**Hand-over after the visit to the fire-watch company**

They keep lookout over dry forest for landowners and build most of their field equipment themselves. They want a small hand-launched, fixed-wing camera aircraft, with a stand, to search the horizon for smoke. We would supply 40 a year, and their crews will repair them.

What they need:

- One person throws it from a clearing. It lands on its belly on grass or a forest track.
- No more than 1.2 kg ready to fly, and no more than 1.2 m span.
- Packed in the truck, no piece longer than 900 mm.
- 30 minutes in the air on the pack they already charge: 14.4 V, 3 Ah, flat, 37 x 136 x 19 mm, 200 g, 30 A cut-out, XT30 plug.
- Their camera is 19 mm square and weighs 9 g, with M2 threads in its sides. The mounting must carry another 20 g of filters on it. It needs a clear horizon ahead and to 70 degrees each side, turned from the ground. Tilt is set by hand before flight, 25 degrees up or down.
- A broken wing or tail is changed at the truck with hand tools and no soldering.
- On the ground, one control must cut all drive power whatever the software does.
- On its stand it must stay put on a tailgate sloping 10 degrees.
- Dry weather, up to 40 °C, strong sun.

Price: they will pay for about €1,900 of parts and labour each. Tooling for the whole aircraft must stay under €4,000.

Our own shop and regular suppliers cover machining, sheet metal, welding, casting, plastics moulding and forming, rubber, routing, laser cutting, the usual kinds of printing, coating, circuit boards and stock composite sections.

The designer's answer:

**Seeing the horizon, landing on the belly**

The camera decides the layout. Under the pod it would meet the ground first, so it goes on top, with its pivot 88 mm above the boom's axis. In the arc that it must search, nothing stands that high: the propeller tips reach 51 mm and the upturned wing tips about 41 mm. The price is the view downward. The pod hides what lies more than about 15 degrees below level ahead, and the wing hides the ground at the sides. That leaves the horizon clear, but not the view at 25 degrees down. I must ask the company whether it needs that; if so, the camera moves toward the nose.

For the drive I compare one nose propeller with two on the wing. One disc of the same area would be 102 x √2 = 144 mm across. It would reach 72 mm below the axis, where a nose skid is 50 mm deep, and would take every landing first. Two 102 mm propellers at 129 mm from the centreline clear the pod by 44 mm and leave the nose to the airspeed probe. They still reach nearly 10 mm below the line of the skids when upright, so the motors stop before touchdown and propellers are wearing parts. A blade that stops upright still strikes a hard track: the skids must go deeper, or the propellers must fold.

**Wing area, and a wing that packs**

I size for 1,030 g, about 10.1 N, which is some 65 g more than I expect in the air. With 0.13 m² and a lift coefficient of 1.2, the stall is at √(2 x 10.1 / (1.225 x 0.13 x 1.2)) = 10.3 m/s, or 10.7 in air of 40 °C, a firm throw. A one-piece wing within the 900 mm packing limit would have 45% more induced drag than one of 1,085 mm, since that drag goes with 1/span². So the wing is in two halves on one loose spar.

A printed skin 0.85 mm thick over the straight panels would weigh 2 x 0.079 m² x 0.85 mm x 1.07 g/cm³ = 144 g. Solid EPP foam of 60 g/l weighs about 60 g. Foam wins, and the tooling limit says how: eight foam pieces would need eight moulds, so all are routed from sheet. That asks for a flat-bottomed wing, pockets open to one face, and corners with the cutter's radius.

The spar is a stock carbon tube, 6 x 4 x 760 mm, in bonded sleeves. In a 3 g pull-up each side carries about 15 N, some 200 mm out: 15 x 200 / 17 mm³ = 176 MPa. A wing tip caught with 20 N is worse, 20 x 475 / 17 = 560 MPa at the root, and I want a proof bend on the tube for it. Pins 3 mm thick, 46 mm behind the spar, stop each wing twisting.

The outer 190 mm of each wing is a hollow ASA print. When the aircraft leans on a wing skid, a straight tip would all but touch the ground, so the tip curls up.

At the root, a printed rib carries a tongue into a printed fairing on the pod. One M3 screw from above holds it, and a six-pole plug mates as the wing slides home.

**Pod**

A hand-laid carbon pod would be stiffer, but three skins would each take hours of handwork. I form the two shells and the hatch in polycarbonate, about 1 mm thick, with 3 degrees of draft; the hatch comes off the upper shell's plug. The thin skin needs frames: four bulkheads of 1.5 mm phenolic laminate, a 2 mm battery tray joined to the front two, and printed strips lapping the seam.

The battery lies under the spar with 2.5 mm between them. It slides in over a ramped stop, drops behind it, and is strapped down. That fixes the balance, which I estimate at 45 to 48 mm aft of the wing's datum, inside the 43 to 53 mm that I want.

**Tail and its landing knock**

A 12 x 10 mm carbon tube carries the tail. I take ten times the aircraft's weight, 100 N, on the tail skid. The boom sees 100 x 173 / 88 mm³ = 197 MPa at its socket. The tail mount is printed solid in ASA, with a gusset running from the front screw to the boom's seat. I estimate 11 MPa across its layers, of about 15 that they hold when cool. Sun-hot ASA holds less, so it needs a drop test hot, and a thicker gusset if it cracks. Two screws clamp the tailplane against bosses 0.5 mm shorter than the foam is thick, which takes out the play without crushing it.

The boom joint is turned aluminium: a threaded socket, a ferrule with one dog, and a red ring nut. The dog lets the tail in one way only and is in its slot before the connector inside meets.

**Drives and controls**

Each motor gives 0.022 N m at 28,000 rpm, or 65 W. If half of that becomes thrust power, the pair gives 65 W. Cruise at 13 m/s with a lift-to-drag ratio of 6 takes 10.1 / 6 x 13 = 22 W, which leaves 43 W, or about 4 m/s of climb. The motor sits on a turned aluminium firewall, which spreads the base's heat but also leads it into the ASA nacelle; that needs an insulating ring if a full-power run brings it near 100 °C. Motor, firewall and speed controller draw out forward together after two screws.

The flight surfaces use 6 g servos of 0.11 N m. Their linkages give 0.16 to 0.20 N m at the hinges, and I count on a third of that continuously. An aileron at 20 m/s needs about 245 Pa x 0.0106 m² x 0.043 m x 0.3 = 0.034 N m, against 0.06 continuous. Hinges are film tape over a bevelled gap.

The camera pans on a 13 g servo of 0.18 N m. A 40 g head, 25 mm off its axis, asks for 0.01 N m. Tilt is held by two squeezed rubber washers: 2 x 30 N x 1.8 mm x 0.6 = 0.065 N m. Camera and filters, 29 g at 20 mm, need 0.028 N m even at 5 g.

**One board, one button**

Battery, wings, tail, hatch, flight controller and button all plug into one power board under the front of the hatch. So far the model shows its sockets for battery, motors and hatch only. Two motors at 10 A and the rest come to 22 A, below the pack's 30 A cut-out. A latching button in the left flank, just above the wing root's trailing edge, holds on the transistors that feed the motors. Released, it cuts both without software. The servos stay live, so a broken button lead leaves a glider that still steers. Motor and servo leads run in covered channels under the wing, and tail leads run inside the boom. The hatch carries the camera, the fan, and the video transmitter with its two aerials, and comes away with one screw and one plug.

**Building it**

Frames, trays and boom socket go into the lower shell, then the upper shell closes it. The power board and the flight controller go in through the hatch opening. The tail is built on its boom and the wings on the bench. Propellers go on after a bench test, then the battery and the hatch.

The stand is five interlocking phenolic plates. The pod hangs in three saddles, the first of them under the nose, and four shoulders carry the flat wing roots.

**Against the note**

- Mass, 1.2 kg: met by estimate, 1,100 g including the stand, which is 135 g of it; to be weighed.
- Span, 1.2 m: met, 1,085 mm.
- Packed length, 900 mm: met. Pod with tail is about 780 mm, the spar 760, a wing about 500.
- 30 minutes: missed at 15 m/s; at 13 m/s to be tested. At 15 m/s the air takes 25 W, and 43.2 Wh x 0.8 / 59 W gives 35 minutes, with 9 W for electronics and 50 W into the motors, half of which must reach the air as thrust power. At 40% it falls to 29 minutes, and 40% is what I must expect: the propellers pass on half, the motors and their controllers about 80%. So I set the flight controller to cruise at 13 m/s: 10.1 / 6 x 13 / 0.4 + 9 = 64 W, or 32 minutes, at 1.26 times the stall speed, 1.21 in the heat.
- Hand launch: to be tested. I expect 6.5 N of static thrust, two thirds of the weight. The thrower's hand must stay behind the propellers. Care alone won't ensure that, so the flight controller keeps both motors stopped until it has sensed a throw, at least 2 g forward until it has gained 6 m/s, and then 0.3 s of free flight. By then the aircraft is 3 m on, and the hand has followed it by half a metre at most. Braking harder than 0.5 g in that time means that it is still held, and cancels the start. A held swing that slows more gently can't pass for a throw: from 6 m/s the hand would have to go on for 6 x 0.3 - 4.9 x 0.3² / 2 = 1.6 m, which is beyond an arm's reach. From 2 m/s, 0.4 m would be enough, so a short jerk must not count. The delay costs about 9.8 / 6 x 0.3 = 0.5 m/s, or half a metre of height, so the throw should reach 10.8 m/s, or 11.2 at 40 °C. I try it first with the propellers off.
- Belly landing: open until the propellers clear the ground; then to be tested, the tail mount first.
- Horizon and pan, 70 degrees: met, 80 each way. Tilt, 25 degrees: met as movement, 30 down and 56 up; the view stays open, as looking down straight ahead shows mostly the pod.
- 20 g of filters: to be tested, for the washers' grip; the sums above allow it.
- Wing or tail change: met, one screw or one ring nut, with plugs in the joints.
- Drive cut-off: met by the button while both transistors are sound. One that fails shorted would leave its motor live, so each feed needs a second in series.
- Stand on 10 degrees: met for tipping, also without the tail or one wing, whichever way the tailgate slopes; sliding is to be tested, as the bare plate edges need a friction of 0.18, and rubber edging if they slip. A stand under the wing roots alone would begin 20 mm aft of the wing's datum, and under 1 N on the nose would tip it. So would taking the tail off: I estimate the tail at 80 g, 365 mm aft, and without it the balance moves to (965 x 45 - 80 x 365) / 885 = 16 mm. So the side plates run on 120 mm forward to the nose saddle, and the nose bears about 9 N. A wing is about 140 g, 240 mm out. Taking one off leaves the other 960 g, with the stand, 140 x 240 / 960 = 35 mm off centre and no more than 84 mm up, where the slope adds 15 mm. Feet that end at 39 mm would miss that by 11; these end at 67, and tip at 20 degrees. On its shoulders, which reach 53 mm out, the aircraft alone is then 140 x 240 / 825 = 41 mm off centre, and 2 mm more on the slope.
- 40 °C and sun: ASA softens near 100 °C and polycarbonate near 145, against some 80 for a dark skin in such sun, so both keep their shape. The bare foam needs a light-stabilised grade or paint, as polypropylene goes brittle in sunlight; the electronics under a dark hatch are to be tested.
- Price and tooling: not costed. Parts and shop hours must be added up against €1,900, and forming plugs and jigs against €4,000. Routed foam, formed shells, printed fittings and stock tubes serve both.

The motor delay and the cruise speed are settings of the flight controller, so the model that follows doesn't show them. I won't release the aircraft before the delay has worked with the propellers off; the cruise speed can be settled in the flight tests.

design.py (build123d, millimetres) builds the pieces and their assembly, and ends with product, the parts list, where each made piece names the folder of its shop programs. Its other words: bodies: what moves as one, the first standing still; joins: how the copies of a body hold; joints: a tree, each at 0 in the pose drawn; loops: pins that close a linkage; cables: drawn only; order: each copy with the way it comes from, and how far; show: about six seconds of the product at work; yearly: how many are made in a year; spec: the ratings, loads, sizes and flows of such a product; drives: what moves each axis; tools: tool points with their payload. Part 1 of 4:

FILE: design.py
import math
from bisect import bisect
from functools import cache
from itertools import accumulate

from build123d import *


# Airframe coordinates: x toward the left wing tip, y aft from the wing's leading edge, z up from the boom's axis.
HEIGHT, PITCH = 82, 3  # the airframe's origin above the floor, and its nose-up angle on the cradle
SIDES = (1, -1)  # left, right
BOND = 0.1  # glue line
PLAY = 0.2  # between printed or routed pieces that are pushed together
POCKET_R, NOTCH_R, FINE_R, RUN_OUT = 2.5, 3.5, 1.4, 6  # routed foam: corners of pockets, of cut-outs and of fine work; how far an open pocket runs past the edge

# Pod: y, half width, height above the seam, depth below it, fullness
POD = [(-243, 1.5, 1.5, 1.5, 2), (-242, 5, 5.5, 5.5, 2), (-239, 9.5, 11, 11, 2.1), (-232, 15, 17.5, 17.5, 2.2), (-215, 23.5, 26, 27, 2.3),
       (-190, 30, 33, 34, 2.3), (-150, 34, 39, 39, 2.3), (-100, 35, 42, 40, 2.3), (-50, 34.5, 41.5, 37, 2.3), (0, 33, 38, 33, 2.3),
       (50, 31, 32, 28, 2.3), (100, 27, 26, 23, 2.3), (150, 18, 18.5, 16.5, 2.1), (182, 11.3, 11.3, 10.8, 2), (197, 9.5, 9.5, 9.5, 2), (207, 9, 9, 9, 2)]
POD_NOSE, POD_END, POD_DRAFT = POD[0][0], POD[-2][0], 3  # the last row is trimmed off
WALL, SEAM = 1, 0.14  # the shells, and the glue line between them
SEAM_STRIP, NOSE_STRIP_Y, REAR_STRIP_Y = (1.2, 8), -215, 64  # strips lap the seam and space the frames; the root fairings lap it at the spar
HATCH = [(0, -170), (11, -166), (20, -154), (26, -130), (29, -90), (29, -50), (27, -5), (23, 33), (17, 61), (10, 76), (0, 81)]  # half of the outline
HATCH_GAP, HATCH_SILL = 0.4, 15  # the seam round the hatch; the height above which it is cut out
HATCH_SCREW_Y = 74
INLET_Y, INLET_LENGTH, INLET_WIDTH = -98, 32, 18  # the flush air inlet: its lip, and its size
DUCT_END, DUCT_RAMP = INLET_Y + 4, (38.5, 35)  # the height of the inlet's floor at each end
OUTLET_Y, OUTLET = 122, (12, 20)  # air outlet in the belly
NOSE_SKID = [(-189, -30), (-187, -46), (-176, -50), (-164, -47), (-156, -40.5), (-156, -30)]
NOSE_SKID_T, NOSE_SKID_Y, NOSE_SKID_TAB = 4, -170, 10
PROBE_D, PROBE_Z, PROBE_TIP = 4, 12, -291
PROBE_HUB, NIPPLE, NIPPLE_X = (8, 2.5), (1.6, 5), 2  # the hub seats on the nose frame, so the hoses go on in the open bay
AERIAL_PLATE_Y, AERIAL_PLATE, AERIAL_WINDOW = 128, (20, 44), (15, 38)
WHIP_Y, GPS_Y = 113, 135
BUTTON_AT, BUTTON_D, BUTTON_DEPTH = (154, 9), 6, 8  # y, z of the arming button in the left flank, well behind the propeller

# Frames and trays
PLATE, THICK_PLATE, CUTTER_R = 1.5, 2, 1
NOSE_FRAME_Y, MAIN_FRAME_Y, REAR_FRAME_Y, TAIL_FRAME_Y = -150, 28.5, 104, 164  # front faces
BATTERY_TRAY_Z, AVIONICS_TRAY_Z, TRAY_TAB = -20.5, SEAM_STRIP[1] / 2 + THICK_PLATE, 16  # top faces
TRAY_LUGS, TRAY_LUG, TRAY_TAIL, TRAY_END = (-104, -6), 16, 20, 78  # the battery tray is bonded to the shell by two pairs of lugs
BATTERY, BATTERY_R, BATTERY_FRONT = (37, 136, 19), 9, -38  # four 18650 cells, flat under the spar; the stop ahead of them sets the balance
BATTERY_STOP, STOP_TAB = (10, 4), 4  # length and height of the stop ahead of the battery, and the length of its tab
STRAP_Y, STRAP_W, STRAP_T, STRAP_ANGLE = (-25, 13), 10, 1, 60  # the straps slant in through slots in the tray
PAD, PAD_Y = (20, 110, 0.5), 20  # keeps the battery from sliding
CABLE_WAY, GROMMET = (22, 11), (6, 8, 10, 1.2)  # x, z of the main frame's open notches; bore, hole, flange and lip of their grommets
FRAME_GAP = BATTERY[0] + 2  # between the main frame's cheeks
STACK_Y, STACK_PITCH, STACK_BOSS, DAMPER_H, PCB = 59, 20, (5.4, 5), 3, 1.6  # 20 x 20 flight stack pattern
STACK_FLOOR, DAMPER_SQUEEZE = 0.8, 0.3  # the bosses are closed below, so that no screw's point reaches the battery
CONTROLLER_Z, CONTROLLER_H = AVIONICS_TRAY_Z + DAMPER_H - DAMPER_SQUEEZE, 3.5
AIRSPEED, AIRSPEED_Z = (20, 20, 9), -2.5  # on the nose frame, under the probe

BOARD, BOARD_Y, BOARD_PITCH, BOARD_CORNER, BOARD_HOLE = (54, 42), -125, (40, 34), 2, 2.7
BOARD_POST_D, BOARD_POST_H, BOARD_POST_PEG = 6, 4, 4.4
BOARD_Z = BATTERY_TRAY_Z + BOARD_POST_H
BOARD_PLUGS = {"battery": (0, 17), "motor": (22.5, 7.5), "wing": (11, 17), "controller": (-16.5, -1.5), "tail": (4, -1.5), "hatch": (18.5, -2), "button": (-4, -1.5)}
XT30, XT30_DEPTH, XT30_PITCH, XT30_HOLE = (10.2, 5.2), 10, 5, 1.8  # XT30 connectors of the battery and the motors
HATCH_PLUG, HATCH_PLUG_DEPTH, HATCH_POLES, FINE_PITCH = (12, 4.2), 6, 7, 1.25
BATTERY_WIRE, FEED_WIRE, PHASE_WIRE = 3, 2.3, 1.5  # over the silicone: 1.5 mm2, 0.75 mm2, and the motor's own leads

# Video transmitter: a fan draws air from the inlet and blows it down through the fins
VIDEO, VIDEO_Y, VIDEO_Z, VIDEO_FIN = (30, 30, 10), -70, 12, 4
FAN, FAN_T, FAN_BORE, FAN_HUB, FAN_STRUT = 25, 10, 22.6, 14, 1.8  # 25 mm axial fan
FAN_Z = VIDEO_Z + VIDEO[2]

# Wing
FAIRING_X, ROOT_X, GLOVE_X, FOAM_END = 62, 64, 124, 350
LE_ROOT, LE_END, GLOVE = -3, 10, 13  # the straight leading edge, and how far the root stands ahead of it
CROWN_ROOT, CROWN_END, GLOVE_RISE = 16, 10.5, 4
NOSE_Z, FLAT_Z, KNEE_Y, WING_SLOPE = -1, -4, 90, 0.21  # the top is a plane from the knee aft
TE_Y, TE_SWEEP = 128, 0.09  # the trailing edge at the foam's end, and how it runs aft toward the root
EDGE = 3  # foam trailing edges
SPAR_Y, SPAR_Z, SPAR_D, SPAR_LENGTH, SLEEVE_D, SLEEVE_LENGTH = 38, 4.5, 6, 760, 7, 296  # sleeve and spar end in sockets of the printed tip
PIN_D, PIN_Z, ROOT_PIN_LENGTH, TIP_PIN_LENGTH = 3, 0.4, 70, 140  # the pins keep root and tip from twisting on the spar
ROOT_PIN, TIP_PIN = (44, 84), (244, 84)  # x of the inner end, y
PLUG, PLUG_Y, PLUG_Z, PLUG_DEPTH, PLUG_PITCH = (16, 8), 56, 5, 7, (4.5, 3.5)  # six-pole wing plug
PIGTAIL_D, PIGTAIL_Z = 11, 7  # the hole in the shell passes the plugs of the wing socket's leads
LEAD_WAY_Y, LEAD_WAY_END = (50, 60), 149  # the leads' channel behind the spar
LOCK_X, LOCK_Y, LOCK_Z, LOCK_SEAT, TONGUE = 52, 21, 6, 9.5, (10, 7)  # the wing's screw, and the tongue that it holds
STRIP_T, STRIP_FRONT, STRIP_W = 0.8, SPAR_Y - SLEEVE_D / 2 - 2, 38  # cover over the channels and the plug's pocket
TIP_DIHEDRAL, TIP_RUN, TIP_RADIUS, TIP_ANGLE = 2.5, 137, 51, 52  # the tip runs straight, then curls up
# Tip: distance along it, leading edge, trailing edge, thickness, washout
TIP = [(0, LE_END, TE_Y, CROWN_END - FLAT_Z, 0), (65, 38, 134.5, 11, 0), (130, 68, 141, 8, 0), (168, 92, 145, 6, 3), (200, 115, 148, 4, 7)]
TIP_SKIN, TIP_HOLLOW, TIP_WEB = 0.85, 0.9, ((0, 46), (150, 104))  # a shell of two narrow beads over this share of its length, with a shear web
SKIN = 0.9  # the nacelle's saddle, two beads
BAND_W, BAND_T = 19, 0.1  # clear tape round the joint of foam and tip

# Drives
MOTOR_X, MOTOR_Y = 129, -26  # the motor's mounting face
MOTOR_D, MOTOR_H, MOTOR_PCD, MOTOR_BASE, STATOR_D, SHAFT_D = 20, 13, 9, 2.5, 15, 1.5  # 1505 outrunner, 4 x M2 on 9
PROP_D, PROP_HUB, PROP_SCREWS, PROP_PITCH = 102, 4, 5, 61  # 4 x 2.4 inch, T-mount
BELL_HUB, BELL_THREAD = 5, 4.7  # the bell's hub, and the depth to which it is tapped
BLADE = [(3.5, 4.5, 1.8), (10, 9, 1.4), (19, 13.5, 1.2), (29, 14, 1), (39, 11.5, 0.9), (47, 8, 0.7), (PROP_D / 2, 4, 0.5)]  # radius, chord, thickness
FIREWALL_T, FIREWALL_LENGTH, FIREWALL_SPIGOT, FIREWALL_BORE, FIREWALL_SCREW = 1.5, 8.5, 17.4, 13.4, 5
FIREWALL_EYE, MOTOR_LEAD_R, MOTOR_LEAD_D, MOTOR_LEAD_BORE = 4, 5.5, 4, 3.4  # three 1.5 leads need 3.25
NACELLE = [(MOTOR_Y + FIREWALL_T, 10, 10, 10), (-12, 10.5, 11, 10.5), (0, 11, 12, 11), (12, 10.5, 12, 10.5), (24, 8, 10, 9.5)]  # y, half width, up, down
SADDLE_W, SADDLE_END = 34, NACELLE[-1][0]
VENT_Y, VENT = -2, (12, 2.6)
ESC, ESC_Y = (16, 16, 4), -9.2  # soldered to its motor on the bench; the two slide in and out together
DRIVE_PLUG, DRIVE_PLUG_DEPTH, DRIVE_PLUG_PITCH = (11, 3.8), 10, 3.5  # the speed controller's plug passes through the nacelle
DRIVE_PLUG_Y = SADDLE_END + 0.5 + DRIVE_PLUG_DEPTH  # it mates in an open pocket under the wing

# Boom
BOOM_D, BOOM_BORE, BOOM_FRONT, BOOM_END = 12, 10, 171, 356
SOCKET_FRONT, SOCKET_END, SOCKET_D, SOCKET_BORE = 162, 207, 14, 12.1
TAIL_PLUG_GAP, TAIL_PLUG_PITCH, TAIL_PLUG_FLANGE = 0.3, 2.54, 1  # the ferrule seats before the tail's connector does
TAIL_PLUG_Y = BOOM_FRONT - TAIL_PLUG_FLANGE
KEY_W, KEY_H, DOWEL_D = 3, 2, 1.5  # keys in notches, and a dowel in the ferrule, clock every bonded seat from the tail frame to the tail mount
LAND_D, LAND_LENGTH, COLLAR_D, COLLAR_T = 17.4, 7, 19, 1.5
THREAD_D, THREAD_PITCH, RELIEF, RELIEF_D = 17, 1, 2, 15.6  # M17 x 1
FERRULE_D, FERRULE_T, FERRULE_NECK, FERRULE_LENGTH, FERRULE_DOWEL = 15.6, 2.5, 13.8, 6, 4.1
DOG_W, DOG_H, DOG_LEAD = 4, 6, 0.8  # one dog, so the tail fits one way only; it is 1 mm into its slot, past the chamfer, when the pins meet
NUT_D, NUT_LENGTH, NUT_BORE, NUT_HOLES, NUT_HOLE_D, NUT_CHAMFER = 20, 13, 14, 8, 1.5, 0.5
NUT_LIP = FERRULE_LENGTH - FERRULE_T
LEAD_IN = 0.3

# Tail
STAB_HALF, STAB_T, STAB_LE, STAB_TIP_LE, STAB_TE = 151, 8, 354, 384, 453
STAB_ROD_Y, STAB_ROD_Z, STAB_ROD_LENGTH = 401, -2, 260
FIN_T, FIN_TOP, FIN_LE, FIN_TOP_LE, FIN_RAKE = 9, 125, 335, 412, 15
FIN_ROD_AT, FIN_ROD_RAKE, FIN_ROD_LENGTH = (0.5, 350.5, 8.5), 33, 120
MOUNT_W, MOUNT_FRONT, MOUNT_REAR, MOUNT_TOP, MOUNT_BOTTOM = 22, 336, 367, 8, -9
BAY_FRONT, BAY_REAR, BAY_TOP = 348, 393, 16  # the elevator servo's bay
DECK_W, DECK_REAR, DECK_TOP = 32, 404, 6
STAB_SQUEEZE = 0.5  # the skid clamps the tailplane by this much before it seats on the mount's bosses
TAIL_CLAMP_Z = STAB_SQUEEZE - STAB_T / 2
TAIL_SCREWS, TAIL_BOSS_D, TAIL_SEAT_Z = (375, 392), 7, TAIL_CLAMP_Z - 4
TAIL_GUSSET = [(-MOUNT_W / 2, MOUNT_REAR), (MOUNT_W / 2, MOUNT_REAR), (TAIL_BOSS_D / 2, TAIL_SCREWS[0]), (-TAIL_BOSS_D / 2, TAIL_SCREWS[0])]  # under the deck
TAIL_SKID = [(368, TAIL_CLAMP_Z), (370, -13), (380, -16), (396, -14), (401, -6), (STAB_ROD_Y - 2, TAIL_CLAMP_Z)]  # its top ends ahead of the tailplane's spar

# Control surfaces
HINGE_GAP, BEVEL, TAPER_LEAD = 1.2, 30, 7  # the gap opens into a vee, measured square to the horn's seat; the tail's taper starts ahead of its hinges
TAPE_W, TAPE_T = 12, 0.05  # strained 0.9% across the gap at 25 degrees
AILERON_X, AILERON_Y, AILERON_SPAN = 203, 98, 246
ELEVATOR_SPAN, ELEVATOR_CHORD, ELEVATOR_HORN_X = 230, 40, -19
RUDDER_Y, RUDDER_FOOT, RUDDER_CHORD, RUDDER_HORN_UP = 422.5, 21, 28, 40  # the hinge meets z = 0 at RUDDER_Y
RUDDER_TOP, RUDDER_TAPE = FIN_TOP - 1, (26, 122)  # the tape's ends along the hinge
STAB_SLOPE = (STAB_T - EDGE) / 2 / (ELEVATOR_CHORD + TAPER_LEAD)
FIN_SLOPE = (FIN_T - EDGE) / 2 / (RUDDER_CHORD + TAPER_LEAD)
HORN_PEG_Y, HORN_T, HORN_FOOT, BACK_PLATE = 13, 1.4, (9, 16), (7, 11, 2)
HORN_PEG, HORN_PEG_R, HORN_SQUEEZE = (4, 6), 1.8, 0.3  # the oblong peg clocks the horn; a screw draws the back plate down on it and squeezes the foam
AILERON_EYE, ELEVATOR_EYE, RUDDER_EYE = (-10, 6.5), (-16, 19.5), (-9, 8)  # each horn's eye, from its peg
EYE_D, CLEVIS_LENGTH, CLEVIS_FORK, CLEVIS_W, PUSHROD_LENGTH = 1.6, 15, 7, 4, 26

# Servo, 6 g class: z = 0 under the ears, the long end toward -x
SERVO_L, SERVO_W, SERVO_DOWN, SERVO_UP, SERVO_BOSS = 20, 8.5, 13, 5, 9
SERVO_EARS, SERVO_EAR_T, SERVO_HOLES = 28, 1.2, 24
SERVO_MID = (SERVO_W - SERVO_L) / 2
SERVO_PLUG, SERVO_PLUG_DEPTH = (5, 3.2), 5
ARM_R, ARM_Z = 11, 12.5  # the eye's radius; the arm's middle plane
ARM_TOP = ARM_Z + HORN_T / 2
AILERON_SERVO, ELEVATOR_SERVO = (55.5, 0.3), (370, 10.4)  # y, z of the outputs
RUDDER_SERVO_X, RUDDER_SERVO_AHEAD = 3, 40  # it lies in the fin's left side, ahead of the hinge
CRIB_L, CRIB_T, CRIB_BACK, CRIB_SCREWS, CRIB_SCREW_Z, CRIB_BAY = 32.5, 8.6, 15, 26.4, -7, 6  # the wing servo's frame, and the bay for its plug
COVER_X, COVER_Y, COVER_T = (197, 238), (31, 89), 1.8
WING_SKID_X, WING_SKID_T, WING_SKID = 217, 3, [(32, -5), (34, -20), (45, -26), (72, -23), (88, -5)]

# Camera unit and aerials
PAN_Y, PAN_Z, PAN_BASE = 44, 37, (24, 39)
PAN_SPIGOT, PAN_SPIGOT_Z = (16.6, 34), 28  # the base's spigot through the hatch
PAN_CASE, PAN_DOWN, PAN_UP, PAN_BOSS, PAN_BOSS_D = (22.8, 12.2), 15.9, 6.8, 10.8, 11.6  # micro servo, 13 g class: z = 0 under the ears, the long end toward -x
PAN_EARS, PAN_EAR_T, PAN_HOLES, PAN_SPLINE = 32.3, 2.5, 27.8, 4.8
PAN_MID = (PAN_CASE[1] - PAN_CASE[0]) / 2
PAN_HORN, PAN_HORN_TOP, PAN_HUB = (32, 6, 2.5), 15, 7.2
PLATFORM, PLATFORM_T, PLATFORM_Z, PLATFORM_SCREWS = (34, 18), 3, PAN_Z + PAN_HORN_TOP, 14
POST, POST_H, POST_EYE, POST_AFT, POST_THREAD = 4, 30, 26.5, 6, 6
CAMERA_W, CAMERA_BACK, CAMERA_Y, CAMERA_Z = 19, 7, 21, 88  # 19 mm micro camera; its pivot
POST_X, POST_Z = CAMERA_W / 2 + PLATE + POST / 2, PLATFORM_Z + PLATFORM_T
CAMERA_ARM = Vector(0, CAMERA_Y - PAN_Y - POST_AFT, CAMERA_Z - POST_Z - POST_EYE)
CAMERA_SPARE = 5.5  # the unused mounting hole above the pivot
RING, RING_T, RING_FITTED = (5, 2.2), 1, 0.8  # rubber washers keep the tilt; the camera's screws squeeze them 20%, to about 30 N
WASHER_T, CAMERA_THREAD = 0.3, 4.2  # ISO 7089 M2 washers spread that over the rubber's whole face
RING_X = CAMERA_W / 2 + PLATE
STOP_D, STOP_LENGTH, STOP_R = 2, 4, 11  # pins that the camera's back meets before its lead is wound up
CAMERA_LEAD = (-8.5, 57)  # the lead lies in a slot beside the servo; its plug goes through the servo's opening first
AERIAL_FOOT, AERIAL_SPLAY, AERIAL_RAKE, AERIAL_STALK, AERIAL_HEAD = (18, 32, 29), 35, 14, 25, (15.5, 12)

# Cradle, in floor coordinates
CRADLE_W, CRADLE_FOOT, CRADLE_R = 88, 150, 5  # the feet are wide enough for an aircraft without one wing
CRADLE_Y, CRADLE_FRONT_Y, CRADLE_LENGTH = -100, 20, 240  # the nose plate, and the plate under the front of the wing roots
SHOULDER_W, SHOULDER_H, SHOULDER_R = 110, 4, 2  # the flat undersides of the wing roots lie on four shoulders, which keep the aircraft from pitching and rolling
SADDLE_PLAY = 0.4  # the pod hangs in three saddles, which place it; the one under the nose keeps it from tipping forward
CRADLE_SIDE_X, CRADLE_SIDE_Z, CRADLE_TABS, CRADLE_TAB, CRADLE_HOLE = 36, (3, 64), (15, 53), 10, (42, 32)

# Holes for screws
M2_CLEAR, M3_CLEAR, PILOT_17, PILOT_22, INSERT_M2, INSERT_M3 = 2.2, 3.4, 1.3, 1.7, 3, 4

ADD, CUT, KEEP = Mode.ADD, Mode.SUBTRACT, Mode.INTERSECT
X, Y, Z = Vector(1, 0, 0), Vector(0, 1, 0), Vector(0, 0, 1)
AIR = Pos(0, 0, HEIGHT) * Rot(-PITCH, 0, 0)


def tan(degrees):
    return math.tan(math.radians(degrees))


def raked(degrees):
    """Upward, leaning aft."""
    return Z.rotate(Axis.X, -degrees)


def about(middle, size):
    return middle - size / 2, middle + size / 2


def seat(origin, z_dir=Z, x_dir=None):
    return Plane(origin=origin, x_dir=x_dir, z_dir=z_dir).location


def block(xs, ys, zs, mode=ADD):
    """Feature: a pad or pocket between limits."""
    add(Solid.make_box(*(abs(b - a) for a, b in (xs, ys, zs)), Plane((min(xs), min(ys), min(zs)))), mode=mode)


def boss(d, start, way, length, mode=ADD):
    """Feature: a round boss."""
    add(Solid.make_cylinder(d / 2, length, Plane(origin=start, z_dir=way)), mode=mode)


def bore(d, start, way, length):
    """Feature: a round hole."""
    boss(d, start, way, length, CUT)


def mirrored(left):
    with BuildPart() as right:
        add(left)
        mirror(about=Plane.YZ, mode=Mode.REPLACE)
    return right.part


# ---------------------------------------------------------------- lofted bodies

def faired(rows, shares):
    """Rows at these shares of the whole run, on curves that pass through the given ones and never overshoot them."""
    steps = [math.hypot(b[0] - a[0], b[1] - a[1]) for a, b in zip(rows, rows[1:])]
    rates = [[(v - u) / h for u, v in zip(a, b)] for a, b, h in zip(rows, rows[1:], steps)]
    slopes = [rates[0], *([2 * p * q / (p + q) if p * q > 0 else 0 for p, q in zip(a, b)] for a, b in zip(rates, rates[1:])), rates[-1]]
    run, out = [0, *accumulate(steps)], []
    for share in shares:
        k = min(bisect(run, share * run[-1]), len(steps)) - 1
        t, h = (share * run[-1] - run[k]) / steps[k], steps[k]
        out.append([(1 + 2 * t) * (1 - t) ** 2 * a + t * (1 - t) ** 2 * h * p + t * t * (3 - 2 * t) * b + t * t * (t - 1) * h * q
                    for a, b, p, q in zip(rows[k], rows[k + 1], slopes[k], slopes[k + 1])])
    return out


def arch(y, half, high, fullness, draft=0):
    """Half a section, from the seam over the top (or under the belly) to the seam."""
    lean, points = tan(draft) * abs(high), []
    for k in range(13):
        across, rise = math.cos(k * math.pi / 12), round(math.sin(k * math.pi / 12), 9)
        swell = (abs(across) ** fullness + rise ** fullness) ** (-1 / fullness)
        points.append(Vector((half - lean * rise * swell) * across * swell, y, high * rise * swell))
    ways = [Vector(-lean, 0, way * high) * (math.pi / 12) for way in (1, -1)]
    return Edge.make_spline(points, ways, parameters=list(range(13)), scale=False)


@cache
def pod_body(inset=0.0, side=0, skirt=0.0):
    """The pod, so far inside its skin. side: only the upper (1) or lower (-1) half; skirt: how far that runs past the seam."""
    rows, sections = faired(POD, [(k / 39) ** 1.4 for k in range(40)]), []
    for k, (y, *sizes, fullness) in enumerate(rows):
        before, after = rows[max(k - 1, 0)], rows[min(k + 1, len(rows) - 1)]
        slants = [math.atan2(after[i] - before[i], after[0] - before[0]) for i in (1, 2, 3)]
        half, top, bottom = (size - inset * math.cos(slant) for size, slant in zip(sizes, slants))
        y += inset * math.sin(sum(slants) / 3)
        edges = [arch(y, half, high, fullness, POD_DRAFT) for high in (top, -bottom) if high * side >= 0]
        if side:
            foot = [(way * (half + skirt * tan(POD_DRAFT)), y, -side * skirt) for way in (-1, 1)] if skirt else []
            corners = [(-half, y, 0), *foot, (half, y, 0)]
            edges += [Edge.make_line(a, b) for a, b in zip(corners, corners[1:])]
        sections.append(Wire(edges))
    return Solid.make_loft(sections)


def pod_section(plane, inset):
    """The pod's section on a plane, in that plane's coordinates."""
    return plane.to_local_coords((pod_body(inset) & Face.make_rect(900, 900, plane)).faces()[0])


@cache
def crown(y):
    """The plane that touches the top of the pod at y."""
    point, normal = max(pod_body().find_intersection_points(Axis((0, y, 0), Z)), key=lambda hit: hit[0].Z)
    return Plane(origin=(0, y, point.Z), x_dir=X, z_dir=(0, normal.Y, normal.Z))


@cache
def flank(y, z):
    """The plane that touches the left side of the pod at y, z."""
    point, normal = max(pod_body().find_intersection_points(Axis((0, y, z), X)), key=lambda hit: hit[0].X)
    return Plane(origin=point, z_dir=normal)


def trailing_edge(x):
    return TE_Y + TE_SWEEP * (FOAM_END - x)


def wing_back(x, y):
    """The height of the wing's top aft of the knee."""
    return FLAT_Z + EDGE + WING_SLOPE * (trailing_edge(x) - y)


def aerofoil(plane, le, te, top, knee, knee_z, size=1.0, inset=0.0):
    """A flat-bottomed section. size thins what lies aft of the knee and under the nose."""
    flat, tail, knee_z = (NOSE_Z + (z - NOSE_Z) * size for z in (FLAT_Z, FLAT_Z + EDGE, knee_z))
    tail += 10 * inset * (knee_z - tail) / (te - knee) - inset  # a hollow stops ten walls short of the trailing edge
    le, te, top, flat, knee_z = le + inset, te - 10 * inset, top - inset, flat + inset, knee_z - inset
    back = [(root, knee_z + (top - knee_z) * share) for root, share in ((1, 0), (0.88, 0.6), (0.76, 0.93))]
    front = [(root, NOSE_Z + (top - NOSE_Z) * share) for root, share in ((0.64, 1), (0.48, 0.9), (0.32, 0.66), (0.16, 0.32), (0, 0))]
    under = [(root, NOSE_Z + (flat - NOSE_Z) * share) for root, share in ((-0.15, 0.68), (-0.3, 0.96), (-0.42, 1))]
    nose = back + front + under  # by the square root of the distance from the leading edge
    points = [Vector(le + (knee - le) * root ** 2, z) for root, z in nose]
    corners = [points[-1], (te, flat), (te, tail), points[0]]
    return plane * Wire([Edge.make_spline(points, parameters=[1 - root for root, _ in nose]), *(Edge.make_line(a, b) for a, b in zip(corners, corners[1:]))])


def wing_section(x, inset=0.0):
    share = max(x - ROOT_X, 0) / (FOAM_END - ROOT_X)
    glove = max((GLOVE_X - x) / (GLOVE_X - ROOT_X), 0) ** 2 if x > ROOT_X else 1 + (ROOT_X - x) / 200
    return aerofoil(Plane.YZ.offset(x), LE_ROOT + (LE_END - LE_ROOT) * share - GLOVE * glove, trailing_edge(x),
                    CROWN_ROOT + (CROWN_END - CROWN_ROOT) * share + GLOVE_RISE * glove, KNEE_Y, wing_back(x, KNEE_Y), inset=inset)


@cache
def wing_body(x0, x1, inset=0.0):
    count = 1 if x1 <= ROOT_X else max(round((x1 - x0) / 15), 2)
    return Solid.make_loft([wing_section(x0 + (x1 - x0) * k / count, inset) for k in range(count + 1)])


def tip_section(share, inset=0.0):
    run, le, te, thick, washout = faired(TIP, [share])[0]
    turn = min(max(run - TIP_RUN, 0) / TIP_RADIUS, math.radians(TIP_ANGLE))
    way = Vector(math.cos(turn), 0, math.sin(turn))
    origin = Vector(FOAM_END + TIP_RUN + TIP_RADIUS * way.Z, 0, TIP_RADIUS * (1 - way.X) + run * tan(TIP_DIHEDRAL)) + way * (run - TIP_RUN - TIP_RADIUS * turn)
    size, knee = thick / TIP[0][3], le + (te - le) * (KNEE_Y - LE_END) / (TE_Y - LE_END)
    place = seat(origin + Y * te, way, Y) * Rot(0, 0, washout) * Pos(-te, 0)
    return aerofoil(place, le + inset, te, NOSE_Z + (CROWN_END - NOSE_Z) * size, knee, wing_back(FOAM_END, KNEE_Y), size, inset)  # the swept nose is two walls thick


@cache
def tip_body(reach=1.0, inset=0.0):
    return Solid.make_loft([tip_section(reach * k / 20, inset) for k in range(21)])


def tail_section(plane, le, knee, te, thick, nose):
    """A symmetric section: a round nose, flat sides and a straight taper."""
    half = thick / 2
    points = [Vector(le + nose * (1 - math.sin(k * math.pi / 6)), half * math.cos(k * math.pi / 6)) for k in range(7)]
    ways = [X * (way * nose * math.pi / 6) for way in (-1, 1)]
    corners = [points[-1], (knee, -half), (te, -EDGE / 2), (te, EDGE / 2), (knee, half), points[0]]
    return plane * Wire([Edge.make_spline(points, ways, parameters=list(range(7)), scale=False), *(Edge.make_line(a, b) for a, b in zip(corners, corners[1:]))])


@cache
def tailplane_body():
    rows = [(MOUNT_W / 2, STAB_LE, STAB_T), (STAB_HALF - 3, STAB_TIP_LE, STAB_T), (STAB_HALF, STAB_TIP_LE + 4, STAB_T / 2)]
    rows = [(-x, le, thick) for x, le, thick in rows[::-1]] + rows
    return Solid.make_loft([tail_section(Plane.YZ.offset(x), le, STAB_TE - ELEVATOR_CHORD - TAPER_LEAD, STAB_TE, thick, 14) for x, le, thick in rows], ruled=True)


@cache
def fin_body():
    slant, sections = raked(FIN_RAKE).Z, []
    for z, le, thick in ((DECK_TOP, FIN_LE, FIN_T), (FIN_TOP - 2, FIN_TOP_LE, FIN_T), (FIN_TOP, FIN_TOP_LE + 4, FIN_T - 3)):
        hinge = RUDDER_Y + z * tan(FIN_RAKE)
        sections.append(tail_section(Plane((0, 0, z), Y, Z), le, hinge - TAPER_LEAD / slant, hinge + RUDDER_CHORD / slant, thick, 22))
    return Solid.make_loft(sections, ruled=True)


@cache
def nacelle_body():
    return Solid.make_loft([Wire([arch(y, half, high, 2) for high in (up, -down)]) for y, half, up, down in NACELLE]).moved(Pos(MOTOR_X, 0, 0))


# ---------------------------------------------------------------- places

def across(y):
    """The plane across the pod at y, facing forward."""
    return Plane.XZ.offset(-y)


def aerial_seat(side):
    x, y, z = AERIAL_FOOT
    return Pos(side * x, y, z) * Rot(0, side * AERIAL_SPLAY, 0) * Rot(-AERIAL_RAKE, 0, 0)


class Control:
    """A control surface with its horn, pushrod and servo. In hinge, x runs along the hinge line, y aft and z out of the taped face.
    fall: how the hinge line drops along x on a tapered surface."""

    def __init__(self, hinge, chord, slopes, horn_x, horn_on_top, eye, hub, servo_axis, fall=0.0):
        self.hinge, self.chord, self.slopes, self.eye, self.hub = hinge, chord, slopes, eye, Vector(hub)
        self.thick = EDGE + sum(slopes) * chord
        frame = Plane(hinge)
        line = hinge * Rot(0, math.degrees(math.atan(fall)), 0)
        self.axis, self.hinge_axis, self.tape = frame.x_dir, Plane(line).x_dir, line * self.on_face(0, 0, True)
        self.peg = self.on_face(horn_x, HORN_PEG_Y, horn_on_top)
        lean = (self.thick - sum(slopes) * HORN_PEG_Y) * slopes[not horn_on_top]
        self.horn, self.back_plate = hinge * self.peg, hinge * self.on_face(horn_x, HORN_PEG_Y - lean, not horn_on_top) * Pos(0, 0, -HORN_SQUEEZE)
        self.horn_eye = (self.horn * Pos(0, *eye)).position
        out = frame.z_dir * (1 if horn_on_top else -1)
        self.servo, self.arm = (seat(self.hub - servo_axis * ARM_Z, servo_axis, x_dir) for x_dir in (-frame.y_dir, out))
        self.arm_eye = self.hub + out * ARM_R
        way = (self.horn_eye - self.arm_eye).normalized()
        self.clevises = [seat(self.arm_eye, self.axis, way), seat(self.horn_eye, self.axis, -way)]
        self.rod, self.way, self.out = seat((self.arm_eye + self.horn_eye + way * PUSHROD_LENGTH) / 2, way), way, out

    def on_face(self, x, y, top):
        slope = -self.slopes[0] if top else self.slopes[1]
        return Pos(x, y, slope * y - (0 if top else self.thick)) * Rot(math.degrees(math.atan(slope)), 0 if top else 180, 0)


ELEVATOR_Y = STAB_TE - ELEVATOR_CHORD
AILERONS = [Control(Pos(side * AILERON_X, AILERON_Y, wing_back(AILERON_X, AILERON_Y)), trailing_edge(AILERON_X) - AILERON_Y, (WING_SLOPE, 0), 0, False, AILERON_EYE,
                    (side * AILERON_X, *AILERON_SERVO), X * -side, side * WING_SLOPE * TE_SWEEP) for side in SIDES]
ELEVATOR = Control(Pos(0, ELEVATOR_Y, EDGE / 2 + STAB_SLOPE * ELEVATOR_CHORD), ELEVATOR_CHORD, (STAB_SLOPE, STAB_SLOPE), ELEVATOR_HORN_X, True, ELEVATOR_EYE,
                   (ELEVATOR_HORN_X, *ELEVATOR_SERVO), -X)
RUDDER = Control(seat((-EDGE / 2 - FIN_SLOPE * RUDDER_CHORD, RUDDER_Y, 0), -X, raked(FIN_RAKE)), RUDDER_CHORD, (FIN_SLOPE, FIN_SLOPE), RUDDER_HORN_UP, False, RUDDER_EYE,
                 Vector(RUDDER_SERVO_X, RUDDER_Y) + raked(FIN_RAKE) * RUDDER_HORN_UP - raked(FIN_RAKE + 90) * RUDDER_SERVO_AHEAD, raked(FIN_RAKE))
CONTROLS = [*AILERONS, ELEVATOR, RUDDER]
MOTORS = [seat((side * MOTOR_X, MOTOR_Y, 0), -Y, X) for side in SIDES]
PAN = seat((0, PAN_Y, PAN_Z), Z, -Y)
EAR_HOLES, PAN_EAR_HOLES = about(SERVO_MID, SERVO_HOLES), about(PAN_MID, PAN_HOLES)
STACK_HOLES = [(x, y) for x in about(0, STACK_PITCH) for y in about(0, STACK_PITCH)]
BOARD_HOLES = [(x, y) for x in about(0, BOARD_PITCH[0]) for y in about(0, BOARD_PITCH[1])]
BATTERY_SEAT, MOTOR_SEATS = Pos(BOARD_PLUGS["battery"]), [Pos(side * BOARD_PLUGS["motor"][0], BOARD_PLUGS["motor"][1]) * Rot(0, 0, 90) for side in SIDES]
STRAP_TANGENT = Vector(BATTERY[0] / 2 - BATTERY_R, PAD[2] + BATTERY_R) + X.rotate(Axis.Z, STRAP_ANGLE - 90) * BATTERY_R  # where a strap leaves the battery
STRAP_X = STRAP_TANGENT.X - (STRAP_TANGENT.Y + THICK_PLATE) / tan(STRAP_ANGLE)  # where it turns under the tray
PROBE_LENGTH = NOSE_FRAME_Y + PLATE - PROBE_TIP
CRIB_X, CRIB_Y = AILERON_X + ARM_Z, AILERON_SERVO[0] - SERVO_MID
COVER_SCREWS = [(CRIB_X - CRIB_SCREW_Z, y) for y in about(CRIB_Y, CRIB_SCREWS)]
SERVO_PLUGS = [*(Vector(side * (CRIB_X + CRIB_BACK + CRIB_BAY - SERVO_PLUG[1] / 2), 54.5, -0.5) for side in SIDES),  # under the skid covers
               *(Vector((MOUNT_W + SERVO_PLUG[1]) / 2, 373, z) for z in (8.5, 13.7))]  # on the tail mount's left ledge
FIN_ROD = seat(FIN_ROD_AT, raked(FIN_ROD_RAKE), X)


# ---------------------------------------------------------------- pod

def hatch_outline(grow=0.0):
    (_, front), (_, rear), half = HATCH[0], HATCH[-1], max(x for x, _ in HATCH)
    points = [(x * (1 + grow / half), y + grow * (2 * y - front - rear) / (rear - front)) for x, y in HATCH]
    return Face(Wire([Edge.make_spline([Vector(way * x, y, HATCH_SILL) for x, y in points], [X * way, X * -way], scale=False) for way in SIDES]))


def inlet_outline():
    with BuildSketch(Plane.XY.offset(HATCH_SILL)) as inlet:
        Polygon((-2, INLET_Y - INLET_LENGTH), (2, INLET_Y - INLET_LENGTH), (INLET_WIDTH / 2, INLET_Y), (-INLET_WIDTH / 2, INLET_Y), align=None)
        fillet(inlet.vertices(), 1.6)
    return inlet.sketch.face()


def window(y, size, radius, z=HATCH_SILL):
    with BuildSketch(Plane((0, y, z))) as opening:
        RectangleRounded(*size, radius)
    return opening.sketch.face()


def upper_openings():
    return [hatch_outline(HATCH_GAP), window(AERIAL_PLATE_Y, AERIAL_WINDOW, 3)]


def lower_openings():
    return [window(NOSE_SKID_Y, (NOSE_SKID_T + PLAY, NOSE_SKID_TAB + NOSE_SKID_T), 2, -HATCH_SILL), window(OUTLET_Y, OUTLET, 5, -HATCH_SILL)]


def servo_opening(size, radius, slot):
    """An opening for the pan servo or its base, with the slot for the camera's lead."""
    with BuildSketch(Plane.XY.offset(HATCH_SILL)) as opening:
        with Locations((0, PAN_Y - PAN_MID)):
            RectangleRounded(size[0] + 2 * PLAY, size[1] + 2 * PLAY, radius)
        with Locations((CAMERA_LEAD[0] / 2, CAMERA_LEAD[1])):
            SlotCenterToCenter(-CAMERA_LEAD[0], slot)
    return opening.sketch.face()


def hatch_openings():
    return [inlet_outline(), servo_opening(PAN_SPIGOT, 3, 3.4)]


@cache
def pod_shell(side):
    with BuildPart() as shell:
        add(pod_body(0, side))
        split(bisect_by=across(POD_END - BOND))
        split(bisect_by=Plane(Z * side * SEAM / 2, X, Z * side))
        add(pod_body(WALL, side, 1), mode=CUT)
    return shell.part


def make_upper_shell():
    with BuildPart() as shell:
        add(pod_shell(1))
        extrude(upper_openings(), 40, dir=Z, mode=CUT)
        bore(PROBE_D + PLAY, (0, POD_NOSE, PROBE_Z), Y, 20)
        bore(SPAR_D + PLAY, (-ROOT_X, SPAR_Y, SPAR_Z), X, 2 * ROOT_X)
        bore(PIGTAIL_D, (-ROOT_X, PLUG_Y, PIGTAIL_Z), X, 2 * ROOT_X)  # wing leads
        bore(BUTTON_D + PLAY, flank(*BUTTON_AT).offset(1).origin, -flank(*BUTTON_AT).z_dir, 4)
    return shell.part


def make_lower_shell():
    with BuildPart() as shell:
        add(pod_shell(-1))
        extrude(lower_openings(), 40, dir=-Z, mode=CUT)
    return shell.part


def make_hatch():
    with BuildPart() as hatch:
        add(pod_shell(1))
        extrude(hatch_outline(), 40, dir=Z, mode=KEEP)
        extrude(hatch_openings(), 40, dir=Z, mode=CUT)
        bore(M2_CLEAR + PLAY, crown(HATCH_SCREW_Y).offset(2).origin, -crown(HATCH_SCREW_Y).z_dir, 5)
        for foot in (Plane(aerial_seat(side)) for side in SIDES):
            bore(M3_CLEAR, foot.offset(-5).origin, foot.z_dir, 10)
    return hatch.part


def seam_strip(front, rear, glue=BOND):
    thick, high = SEAM_STRIP
    with BuildPart() as strip:
        with BuildSketch():
            with Locations((0, front)):
                Rectangle(ROOT_X, rear - front, align=Align.MIN)
            add(pod_section(Plane.XY.offset(-high / 2), WALL + glue + thick), mode=CUT)
        extrude(amount=-high / 2)
        add(pod_body(WALL + glue), mode=KEEP)
        mirror(about=Plane.XY)
    return strip.part


def make_nose_strip():
    return seam_strip(NOSE_STRIP_Y, NOSE_FRAME_Y - BOND, 2 * BOND)  # the shells are drawn less at the nose, and come out thicker


def make_seam_strip():
    return seam_strip(NOSE_FRAME_Y + PLATE + BOND, MAIN_FRAME_Y - BOND)


def make_rear_strip():
    return seam_strip(REAR_STRIP_Y, REAR_FRAME_Y - BOND)


def make_tail_strip():
    return seam_strip(REAR_FRAME_Y + PLATE + BOND, TAIL_FRAME_Y - BOND)


def make_inlet_duct():
    front, rear, ramp = INLET_Y - INLET_LENGTH, DUCT_END, DUCT_RAMP
    with BuildPart() as duct:
        with BuildSketch(Plane.XY.offset(ramp[1] - 1)):
            Polygon((-4, front - 3), (4, front - 3), (INLET_WIDTH / 2 + 3, rear), (-INLET_WIDTH / 2 - 3, rear), align=None)
        extrude(amount=10)
        with BuildSketch(Plane((0, front, ramp[0]), X, (0, ramp[0] - ramp[1], rear - front))):
            Polygon((-2, 0), (2, 0), (INLET_WIDTH / 2 + 1.3, INLET_LENGTH + 6), (-INLET_WIDTH / 2 - 1.3, INLET_LENGTH + 6), align=None)
        extrude(amount=12, mode=CUT)
        add(pod_body(WALL + BOND), mode=KEEP)
    return duct.part


def make_hatch_tongue():  # hooks under the rim of the opening
    with BuildPart() as tongue:
        extrude(window(HATCH[0][1] + 5.5, (14, 23), 3, 32.5), 8)
        add(pod_body(WALL + BOND), mode=KEEP)
    return tongue.part


def make_hatch_ledge():
    with BuildPart() as ledge:
        extrude(window(HATCH[-1][1], (12, 23), 3, 21), 10)
        add(pod_body(WALL + BOND), mode=KEEP)
        bore(INSERT_M2, crown(HATCH_SCREW_Y).origin, -crown(HATCH_SCREW_Y).z_dir, 12)
    return ledge.part


def make_video_mount():  # with the hatch as its lid it is the duct from the inlet to the fan
    front, rear, floor, wall = DUCT_END + BOND, VIDEO_Y + (FAN + 1) / 2, FAN_Z + FAN_T, 1.2
    with BuildPart() as mount:
        extrude(window((front + rear) / 2, (FAN + 1, rear - front), 1, floor), 12)
        with BuildSketch(Plane((0, VIDEO_Y, floor + wall))):
            with Locations((0, (front + rear) / 2 - VIDEO_Y)):
                Rectangle(FAN + 1 - 2 * wall, rear - front - 2 * wall)
            with Locations(*STACK_HOLES):
                Circle(STACK_BOSS[0] / 2, mode=CUT)
        extrude(amount=12, mode=CUT)
        block(about(0, INLET_WIDTH + 2), (front, front + wall), (DUCT_RAMP[1], floor + 12), CUT)
        with Locations((0, VIDEO_Y, floor)):
            Hole(FAN_BORE / 2)
            with Locations(*STACK_HOLES):
                Hole(PILOT_22 / 2)
        add(pod_body(WALL + BOND), mode=KEEP)
    return mount.part


def make_probe_sleeve():
    with BuildPart() as sleeve:
        with BuildSketch(across(POD_NOSE + 22)), Locations((0, PROBE_Z)):
            Circle(PROBE_D + 0.5)
            Circle((PROBE_D + PLAY) / 2, mode=CUT)
        extrude(amount=22)
        add(pod_body(WALL + BOND), mode=KEEP)
    return sleeve.part


def make_nose_skid():
    with BuildPart() as skid:
        with BuildSketch(Plane.YZ) as side:
            Polygon(*NOSE_SKID, align=None)
            fillet(side.vertices().sort_by(Axis.Y)[:3], 7)
        extrude(amount=NOSE_SKID_T / 2, both=True)
        add(pod_body(-BOND), mode=CUT)
        block(about(0, NOSE_SKID_T), about(NOSE_SKID_Y, NOSE_SKID_TAB), (-40, -33))  # tab through the belly
    return skid.part


def make_aerial_plate():
    place = crown(AERIAL_PLATE_Y)
    with BuildPart() as plate:
        extrude(window(0, AERIAL_PLATE, 4, 1.4), -6)
        add(place.to_local_coords(pod_body(-BOND)), mode=CUT)
        extrude(window(0, [size - 2 * PLAY for size in AERIAL_WINDOW], 3, 1), -3.5)  # spigot
        add(place.to_local_coords(Solid.make_cylinder(2.6, 40, Plane((0, WHIP_Y, 0)))), mode=CUT)
    return plate.part


@cache
def make_left_aerial_foot():
    with BuildPart() as foot:
        Cone(5.5, 2.8, 8)
        add(pod_body(-BOND).moved(aerial_seat(1).inverse()), mode=CUT)
        Hole(1.6)
    return foot.part


def make_right_aerial_foot():
    return mirrored(make_left_aerial_foot())


def tray_slot(top):
    """Feature: the slot for a tray's tab."""
    with Locations((0, top - THICK_PLATE / 2)):
        SlotCenterToCenter(TRAY_TAB, THICK_PLATE + PLAY, mode=CUT)


def make_nose_frame():
    with BuildPart() as frame:
        with BuildSketch():
            add(pod_section(across(NOSE_FRAME_Y), WALL + BOND))
            with GridLocations(AIRSPEED[0] + 16, 0, 2, 1):
                SlotOverall(40, 14, rotation=90, mode=CUT)
            with Locations((0, PROBE_Z)):
                Circle((PROBE_D + PLAY) / 2, mode=CUT)
            tray_slot(BATTERY_TRAY_Z)
        extrude(amount=PLATE)
    return frame.part


def make_main_frame():  # open on top for the battery; its cheeks carry the hatch
    with BuildPart() as frame:
        with BuildSketch():
            add(pod_section(across(MAIN_FRAME_Y + PLATE), WALL + BOND))
            with Locations((0, BATTERY_TRAY_Z - THICK_PLATE)):
                RectangleRounded(FRAME_GAP, 80, (FRAME_GAP - TRAY_TAIL) / 2, align=(Align.CENTER, Align.MIN), mode=CUT)
            with Locations(*[(side * CABLE_WAY[0], CABLE_WAY[1]) for side in SIDES]):
                Circle(GROMMET[1] / 2, mode=CUT)
        extrude(amount=PLATE)
    return frame.part


def make_rear_frame():
    with BuildPart() as frame:
        with BuildSketch():
            add(pod_section(across(REAR_FRAME_Y + PLATE), WALL + BOND))
            with Locations((0, AVIONICS_TRAY_Z + 3)):
                RectangleRounded(22, 10, 4, align=(Align.CENTER, Align.MIN), mode=CUT)  # leads
            with Locations((0, AVIONICS_TRAY_Z - THICK_PLATE - 3)):
                RectangleRounded(32, 15, 6, align=(Align.CENTER, Align.MAX), mode=CUT)  # cooling air
            tray_slot(AVIONICS_TRAY_Z)
        extrude(amount=PLATE)
    return frame.part


def make_tail_frame():
    with BuildPart() as frame:
        with BuildSketch():
            add(pod_section(across(TAIL_FRAME_Y + PLATE), WALL + BOND))
            Circle((SOCKET_D + BOND) / 2, mode=CUT)
            with Locations((SOCKET_D / 2, 0)):
                Rectangle(SOCKET_D - SOCKET_BORE - PLAY, KEY_W)  # key
                with Locations((2 * PLAY, 0)), GridLocations(0, KEY_W + 2 * (CUTTER_R - PLAY), 1, 2):
                    Circle(CUTTER_R, mode=CUT)
        extrude(amount=PLATE)
    return frame.part


def tabs(width, ends, reach):
    """Feature: a tab on each end of a routed plate, with cutter reliefs at its root."""
    with Locations((0, sum(ends) / 2)):
        Rectangle(width, ends[1] - ends[0] + 2 * reach)
        with GridLocations(width + 2 * CUTTER_R, ends[1] - ends[0], 2, 2):
            Circle(CUTTER_R, mode=CUT)


def make_battery_tray():
    front, half, deck = NOSE_FRAME_Y + PLATE, BATTERY[0] / 2, BOARD_PITCH[0] / 2 + 5
    edge = [(TRAY_TAB / 2, NOSE_FRAME_Y), (TRAY_TAB / 2, front), (deck, front), (deck, TRAY_LUGS[0]), (half, TRAY_LUGS[0]), (half, MAIN_FRAME_Y),
            (TRAY_TAIL / 2, MAIN_FRAME_Y), (TRAY_TAIL / 2, TRAY_END)]
    with BuildPart() as tray:
        with BuildSketch():
            with Locations(*[(0, y) for y in TRAY_LUGS]):
                Rectangle(80, TRAY_LUG)
            add(pod_section(Plane.XY.offset(BATTERY_TRAY_Z - THICK_PLATE), WALL + BOND), mode=KEEP)
            Polygon(*edge, *[(-x, y) for x, y in edge[::-1]], align=None)
            fillet([v for v in vertices() if round(abs(v.X), 2) in (half, deck) and front + 1 < v.Y < MAIN_FRAME_Y - 1], 2)
            with Locations(*[(side * (width / 2 + CUTTER_R), y) for side in SIDES for width, y in ((TRAY_TAB, front), (TRAY_TAIL, MAIN_FRAME_Y))]):
                Circle(CUTTER_R, mode=CUT)
            with Locations((0, -78)):
                RectangleRounded(21, 46, 5, mode=CUT)
            with Locations((0, BOARD_Y)):
                RectangleRounded(28, 26, 5, mode=CUT)
                with Locations(*BOARD_HOLES):
                    Circle((BOARD_POST_PEG + PLAY) / 2, mode=CUT)
            with Locations((0, BATTERY_FRONT - BATTERY_STOP[0] / 2)):
                SlotCenterToCenter(TRAY_TAB, STOP_TAB + PLAY, mode=CUT)
            with Locations(*[(side * (STRAP_X + 1.5 * STRAP_T), y) for side in SIDES for y in STRAP_Y]):
                SlotCenterToCenter(STRAP_W, 3 * STRAP_T, rotation=90, mode=CUT)
        extrude(amount=THICK_PLATE)
    return tray.part


def make_battery_stop():  # the battery slides in over its ramp and drops behind it
    length, high = BATTERY_STOP
    with BuildPart() as stop:
        with BuildSketch(Plane.YZ):
            Polygon((0, 0), (0, high), (-3, high), (-length, 1), (-length, 0), align=None)
            with Locations((-length / 2, -THICK_PLATE / 2)):
                Rectangle(STOP_TAB, THICK_PLATE)
        extrude(amount=TRAY_TAB / 2, both=True)
    return stop.part


def make_board_post():
    with BuildPart() as post:
        boss(BOARD_POST_D, (0, 0, 0), Z, BOARD_POST_H)
        boss(BOARD_POST_PEG, (0, 0, 0), -Z, THICK_PLATE)
        chamfer(post.edges().sort_by(Axis.Z)[0], LEAD_IN)
        Hole(PILOT_22 / 2)
    return post.part

def make_avionics_tray():  # a shelf over the battery; its arms lie on the rear seam strips
    front, rear = -STACK_PITCH / 2 - 4, REAR_FRAME_Y - STACK_Y
    with BuildPart() as tray:
        with BuildSketch():
            with Locations((0, REAR_STRIP_Y - STACK_Y)):
                Rectangle(80, TRAY_LUG, align=(Align.CENTER, Align.MIN))
            add(pod_section(Plane((0, STACK_Y, AVIONICS_TRAY_Z)), WALL + BOND), mode=KEEP)
            with Locations((0, front)):
                Rectangle(-2 * front, rear - front, align=(Align.CENTER, Align.MIN))
                Rectangle(TRAY_TAB, rear + PLATE - front, align=(Align.CENTER, Align.MIN))
            with Locations((0, rear - 14)):
                RectangleRounded(14, 16, 4, mode=CUT)
        extrude(amount=-THICK_PLATE)
        with BuildSketch(), Locations(*STACK_HOLES):
            Circle(STACK_BOSS[0] / 2)
        extrude(amount=-STACK_BOSS[1])
        with Locations(*STACK_HOLES):
            Hole(PILOT_22 / 2, STACK_BOSS[1] - STACK_FLOOR)
    return tray.part


def make_power_board():
    with BuildPart() as board:
        extrude(window(0, BOARD, BOARD_CORNER, 0), PCB)
        with Locations(*BOARD_HOLES):
            Hole(BOARD_HOLE / 2)
        with Locations(BATTERY_SEAT, *MOTOR_SEATS), GridLocations(XT30_PITCH, 0, 2, 1):
            Hole(XT30_HOLE / 2)
    return board.part


# ---------------------------------------------------------------- wing

def groove(start, end, d, out):
    """Feature: a ball-milled channel along a line, open toward out."""
    run = Vector(end) - Vector(start)
    with BuildSketch() as section:
        SlotCenterPoint((10, 0), (0, 0), d)
    whole, half = section.sketch.face(), section.sketch.face().split(Plane.XZ)
    extrude(seat(start, run, out) * whole, run.length, dir=run.normalized(), mode=CUT)
    for point, outward in ((start, -run), (end, run)):
        revolve(seat(point, outward, out) * half, Axis(point, -out), 180, mode=CUT)


def pocket(plane, radius, *patches):
    """The floor of a routed pocket: patches between limits, with the cutter's radius in their corners."""
    with BuildSketch() as floor:
        for (x0, x1), (y0, y1) in patches:
            with Locations((x0, y0)):
                RectangleRounded(x1 - x0, y1 - y0, radius, align=Align.MIN)
    return plane * floor.sketch.face()


def wing_grooves():
    """For the sleeve and the two pins, in the left wing's underside: ends and width."""
    root, end = ROOT_X - RUN_OUT, FOAM_END + RUN_OUT
    return [(Vector(x0, y, z), Vector(x1, y, z), d + BOND) for x0, x1, y, z, d in (
        (root, end, SPAR_Y, SPAR_Z, SLEEVE_D), (root, ROOT_PIN[0] + ROOT_PIN_LENGTH, ROOT_PIN[1], PIN_Z, PIN_D), (TIP_PIN[0], end, TIP_PIN[1], PIN_Z, PIN_D))]


def wing_pockets():
    """The floors of the pockets in the left wing's underside."""
    shallow, crib_end = Plane.XY.offset(NOSE_Z + DRIVE_PLUG[1] / 2 + BOND), CRIB_X + CRIB_BACK
    return [
        strip_outline(PLAY, RUN_OUT).moved(Pos(0, 0, STRIP_T)),
        pocket(shallow, POCKET_R,
               ((ROOT_X, LEAD_WAY_END), LEAD_WAY_Y),  # the wing plug's leads
               ((MOTOR_X - 12, LEAD_WAY_END), (DRIVE_PLUG_Y + DRIVE_PLUG_DEPTH + 1, LEAD_WAY_Y[1])),  # their bend to the drive's socket
               ((LEAD_WAY_END - 6, LEAD_WAY_END), (SPAR_Y - 3, LEAD_WAY_Y[1])),  # the servo's lead goes on under the sleeve
               (about(MOTOR_X, DRIVE_PLUG[0] + 2 * PLAY), (LE_ROOT - RUN_OUT, LEAD_WAY_Y[0] + 2)),  # the drive's plug
               (about(MOTOR_X, SADDLE_W - 8), (SADDLE_END - 1, STRIP_FRONT - 1.5))),  # room for two fingertips
        pocket(shallow, POCKET_R, ((crib_end, crib_end + CRIB_BAY), (SPAR_Y - 3, CRIB_Y))),  # from under the sleeve to the servo's socket
        pocket(Plane.XY.offset(FLAT_Z + CRIB_T), POCKET_R, ((AILERON_X - 4, crib_end + CRIB_BAY), about(CRIB_Y, CRIB_L + BOND))),  # servo and its plug
        pocket(Plane.XY.offset(PLUG_Z + PLUG[1] / 2 + PLAY), POCKET_R, ((ROOT_X - RUN_OUT, ROOT_X + 20), about(PLUG_Y, PLUG[0] + 1)))]  # wing plug


def strip_outline(grow=0.0, past=0.0):
    start, front = FAIRING_X + PLAY - past, STRIP_FRONT - grow  # its inner end lies under the root rib
    return pocket(Plane.XY.offset(FLAT_Z), POCKET_R + grow,
                  ((start, FOAM_END - BOND + past), (front, STRIP_FRONT + SLEEVE_D + 4 + grow)),
                  ((start, LEAD_WAY_END + 2 + grow), (front, LEAD_WAY_Y[1] + 2 + grow)),  # over the leads
                  ((start, ROOT_X + 24 + grow), (front, STRIP_FRONT + STRIP_W + grow)))  # over the plug's pocket


def wing_blank():
    with BuildPart() as blank:
        add(wing_body(ROOT_X, FOAM_END))
        extrude(pocket(Plane.XY, NOTCH_R, (about(AILERON_X, AILERON_SPAN + 3), (AILERON_Y - HINGE_GAP / 2, trailing_edge(0) + RUN_OUT))), 20, both=True, mode=CUT)
    return blank.part


def saddle_seat():
    """The wing under the nacelle's saddle."""
    return wing_body(*about(MOTOR_X, SADDLE_W + 10), SKIN)


@cache
def make_left_wing():
    with BuildPart() as recess:
        extrude(pocket(Plane.XY, FINE_R, (about(MOTOR_X, SADDLE_W + PLAY), (-20, SADDLE_END))), 20, both=True)
        add(saddle_seat(), mode=CUT)
    with BuildPart() as wing:
        add(wing_blank())
        add(recess.part, mode=CUT)
        for floor in wing_pockets():
            extrude(floor, 20, dir=-Z, mode=CUT)
        for start, end, width in wing_grooves():
            groove(start, end, width, -Z)
    return wing.part


def make_right_wing():
    return mirrored(make_left_wing())


def make_channel_strip():
    with BuildPart() as strip:
        extrude(strip_outline().moved(Pos(-ROOT_X, -SPAR_Y, -FLAT_Z)), STRIP_T / 2, both=True)
    return strip.part


@cache
def make_left_tip():
    with BuildPart() as room:
        add(tip_body(TIP_HOLLOW, TIP_SKIN))
        split(bisect_by=Plane.YZ.offset(FOAM_END + 0.8))
        block((FOAM_END, SPAR_LENGTH / 2 + 1.5), about(SPAR_Y, SLEEVE_D + 2.2), (-20, 20), CUT)  # the spar's socket ties both skins
        block((FOAM_END, TIP_PIN[0] + TIP_PIN_LENGTH + 2), about(TIP_PIN[1], PIN_D + 2.2), (-20, 20), CUT)
        with BuildSketch(), Locations((FOAM_END, 0)):
            Polygon(*TIP_WEB, *[(x, y + 1) for x, y in TIP_WEB[::-1]], align=None)
        extrude(amount=20, both=True, mode=CUT)
    with BuildPart() as tip:
        add(tip_body())
        add(room.part, mode=CUT)
        bore(SLEEVE_D + PLAY, (ROOT_X, SPAR_Y, SPAR_Z), X, SLEEVE_LENGTH + PLAY)
        with Locations(seat((ROOT_X + SLEEVE_LENGTH + PLAY, SPAR_Y, SPAR_Z), X)):  # the step between the bores prints without support
            Cone((SLEEVE_D + PLAY) / 2, SPAR_D / 2, 1, align=(Align.CENTER, Align.CENTER, Align.MIN), mode=CUT)
        bore(SPAR_D + PLAY, (0, SPAR_Y, SPAR_Z), X, SPAR_LENGTH / 2 + 2 * PLAY)
        bore(PIN_D + PLAY, (*TIP_PIN, PIN_Z), X, TIP_PIN_LENGTH + 1)
        for y in (27, 54, 73):  # vents
            bore(4, (FOAM_END - 1, y, 2), X, 3)
    return tip.part


def make_right_tip():
    return mirrored(make_left_tip())


@cache
def make_left_band():
    share = BAND_W / 2 / TIP[-1][0]
    with BuildPart() as band:
        for inset, mode in ((-BOND - BAND_T, ADD), (-BOND, CUT)):
            add(Solid.make_loft([wing_section(FOAM_END - BAND_W / 2, inset), wing_section(FOAM_END, inset), tip_section(share, inset)], ruled=True), mode=mode)
    return band.part


def make_right_band():
    return mirrored(make_left_band())
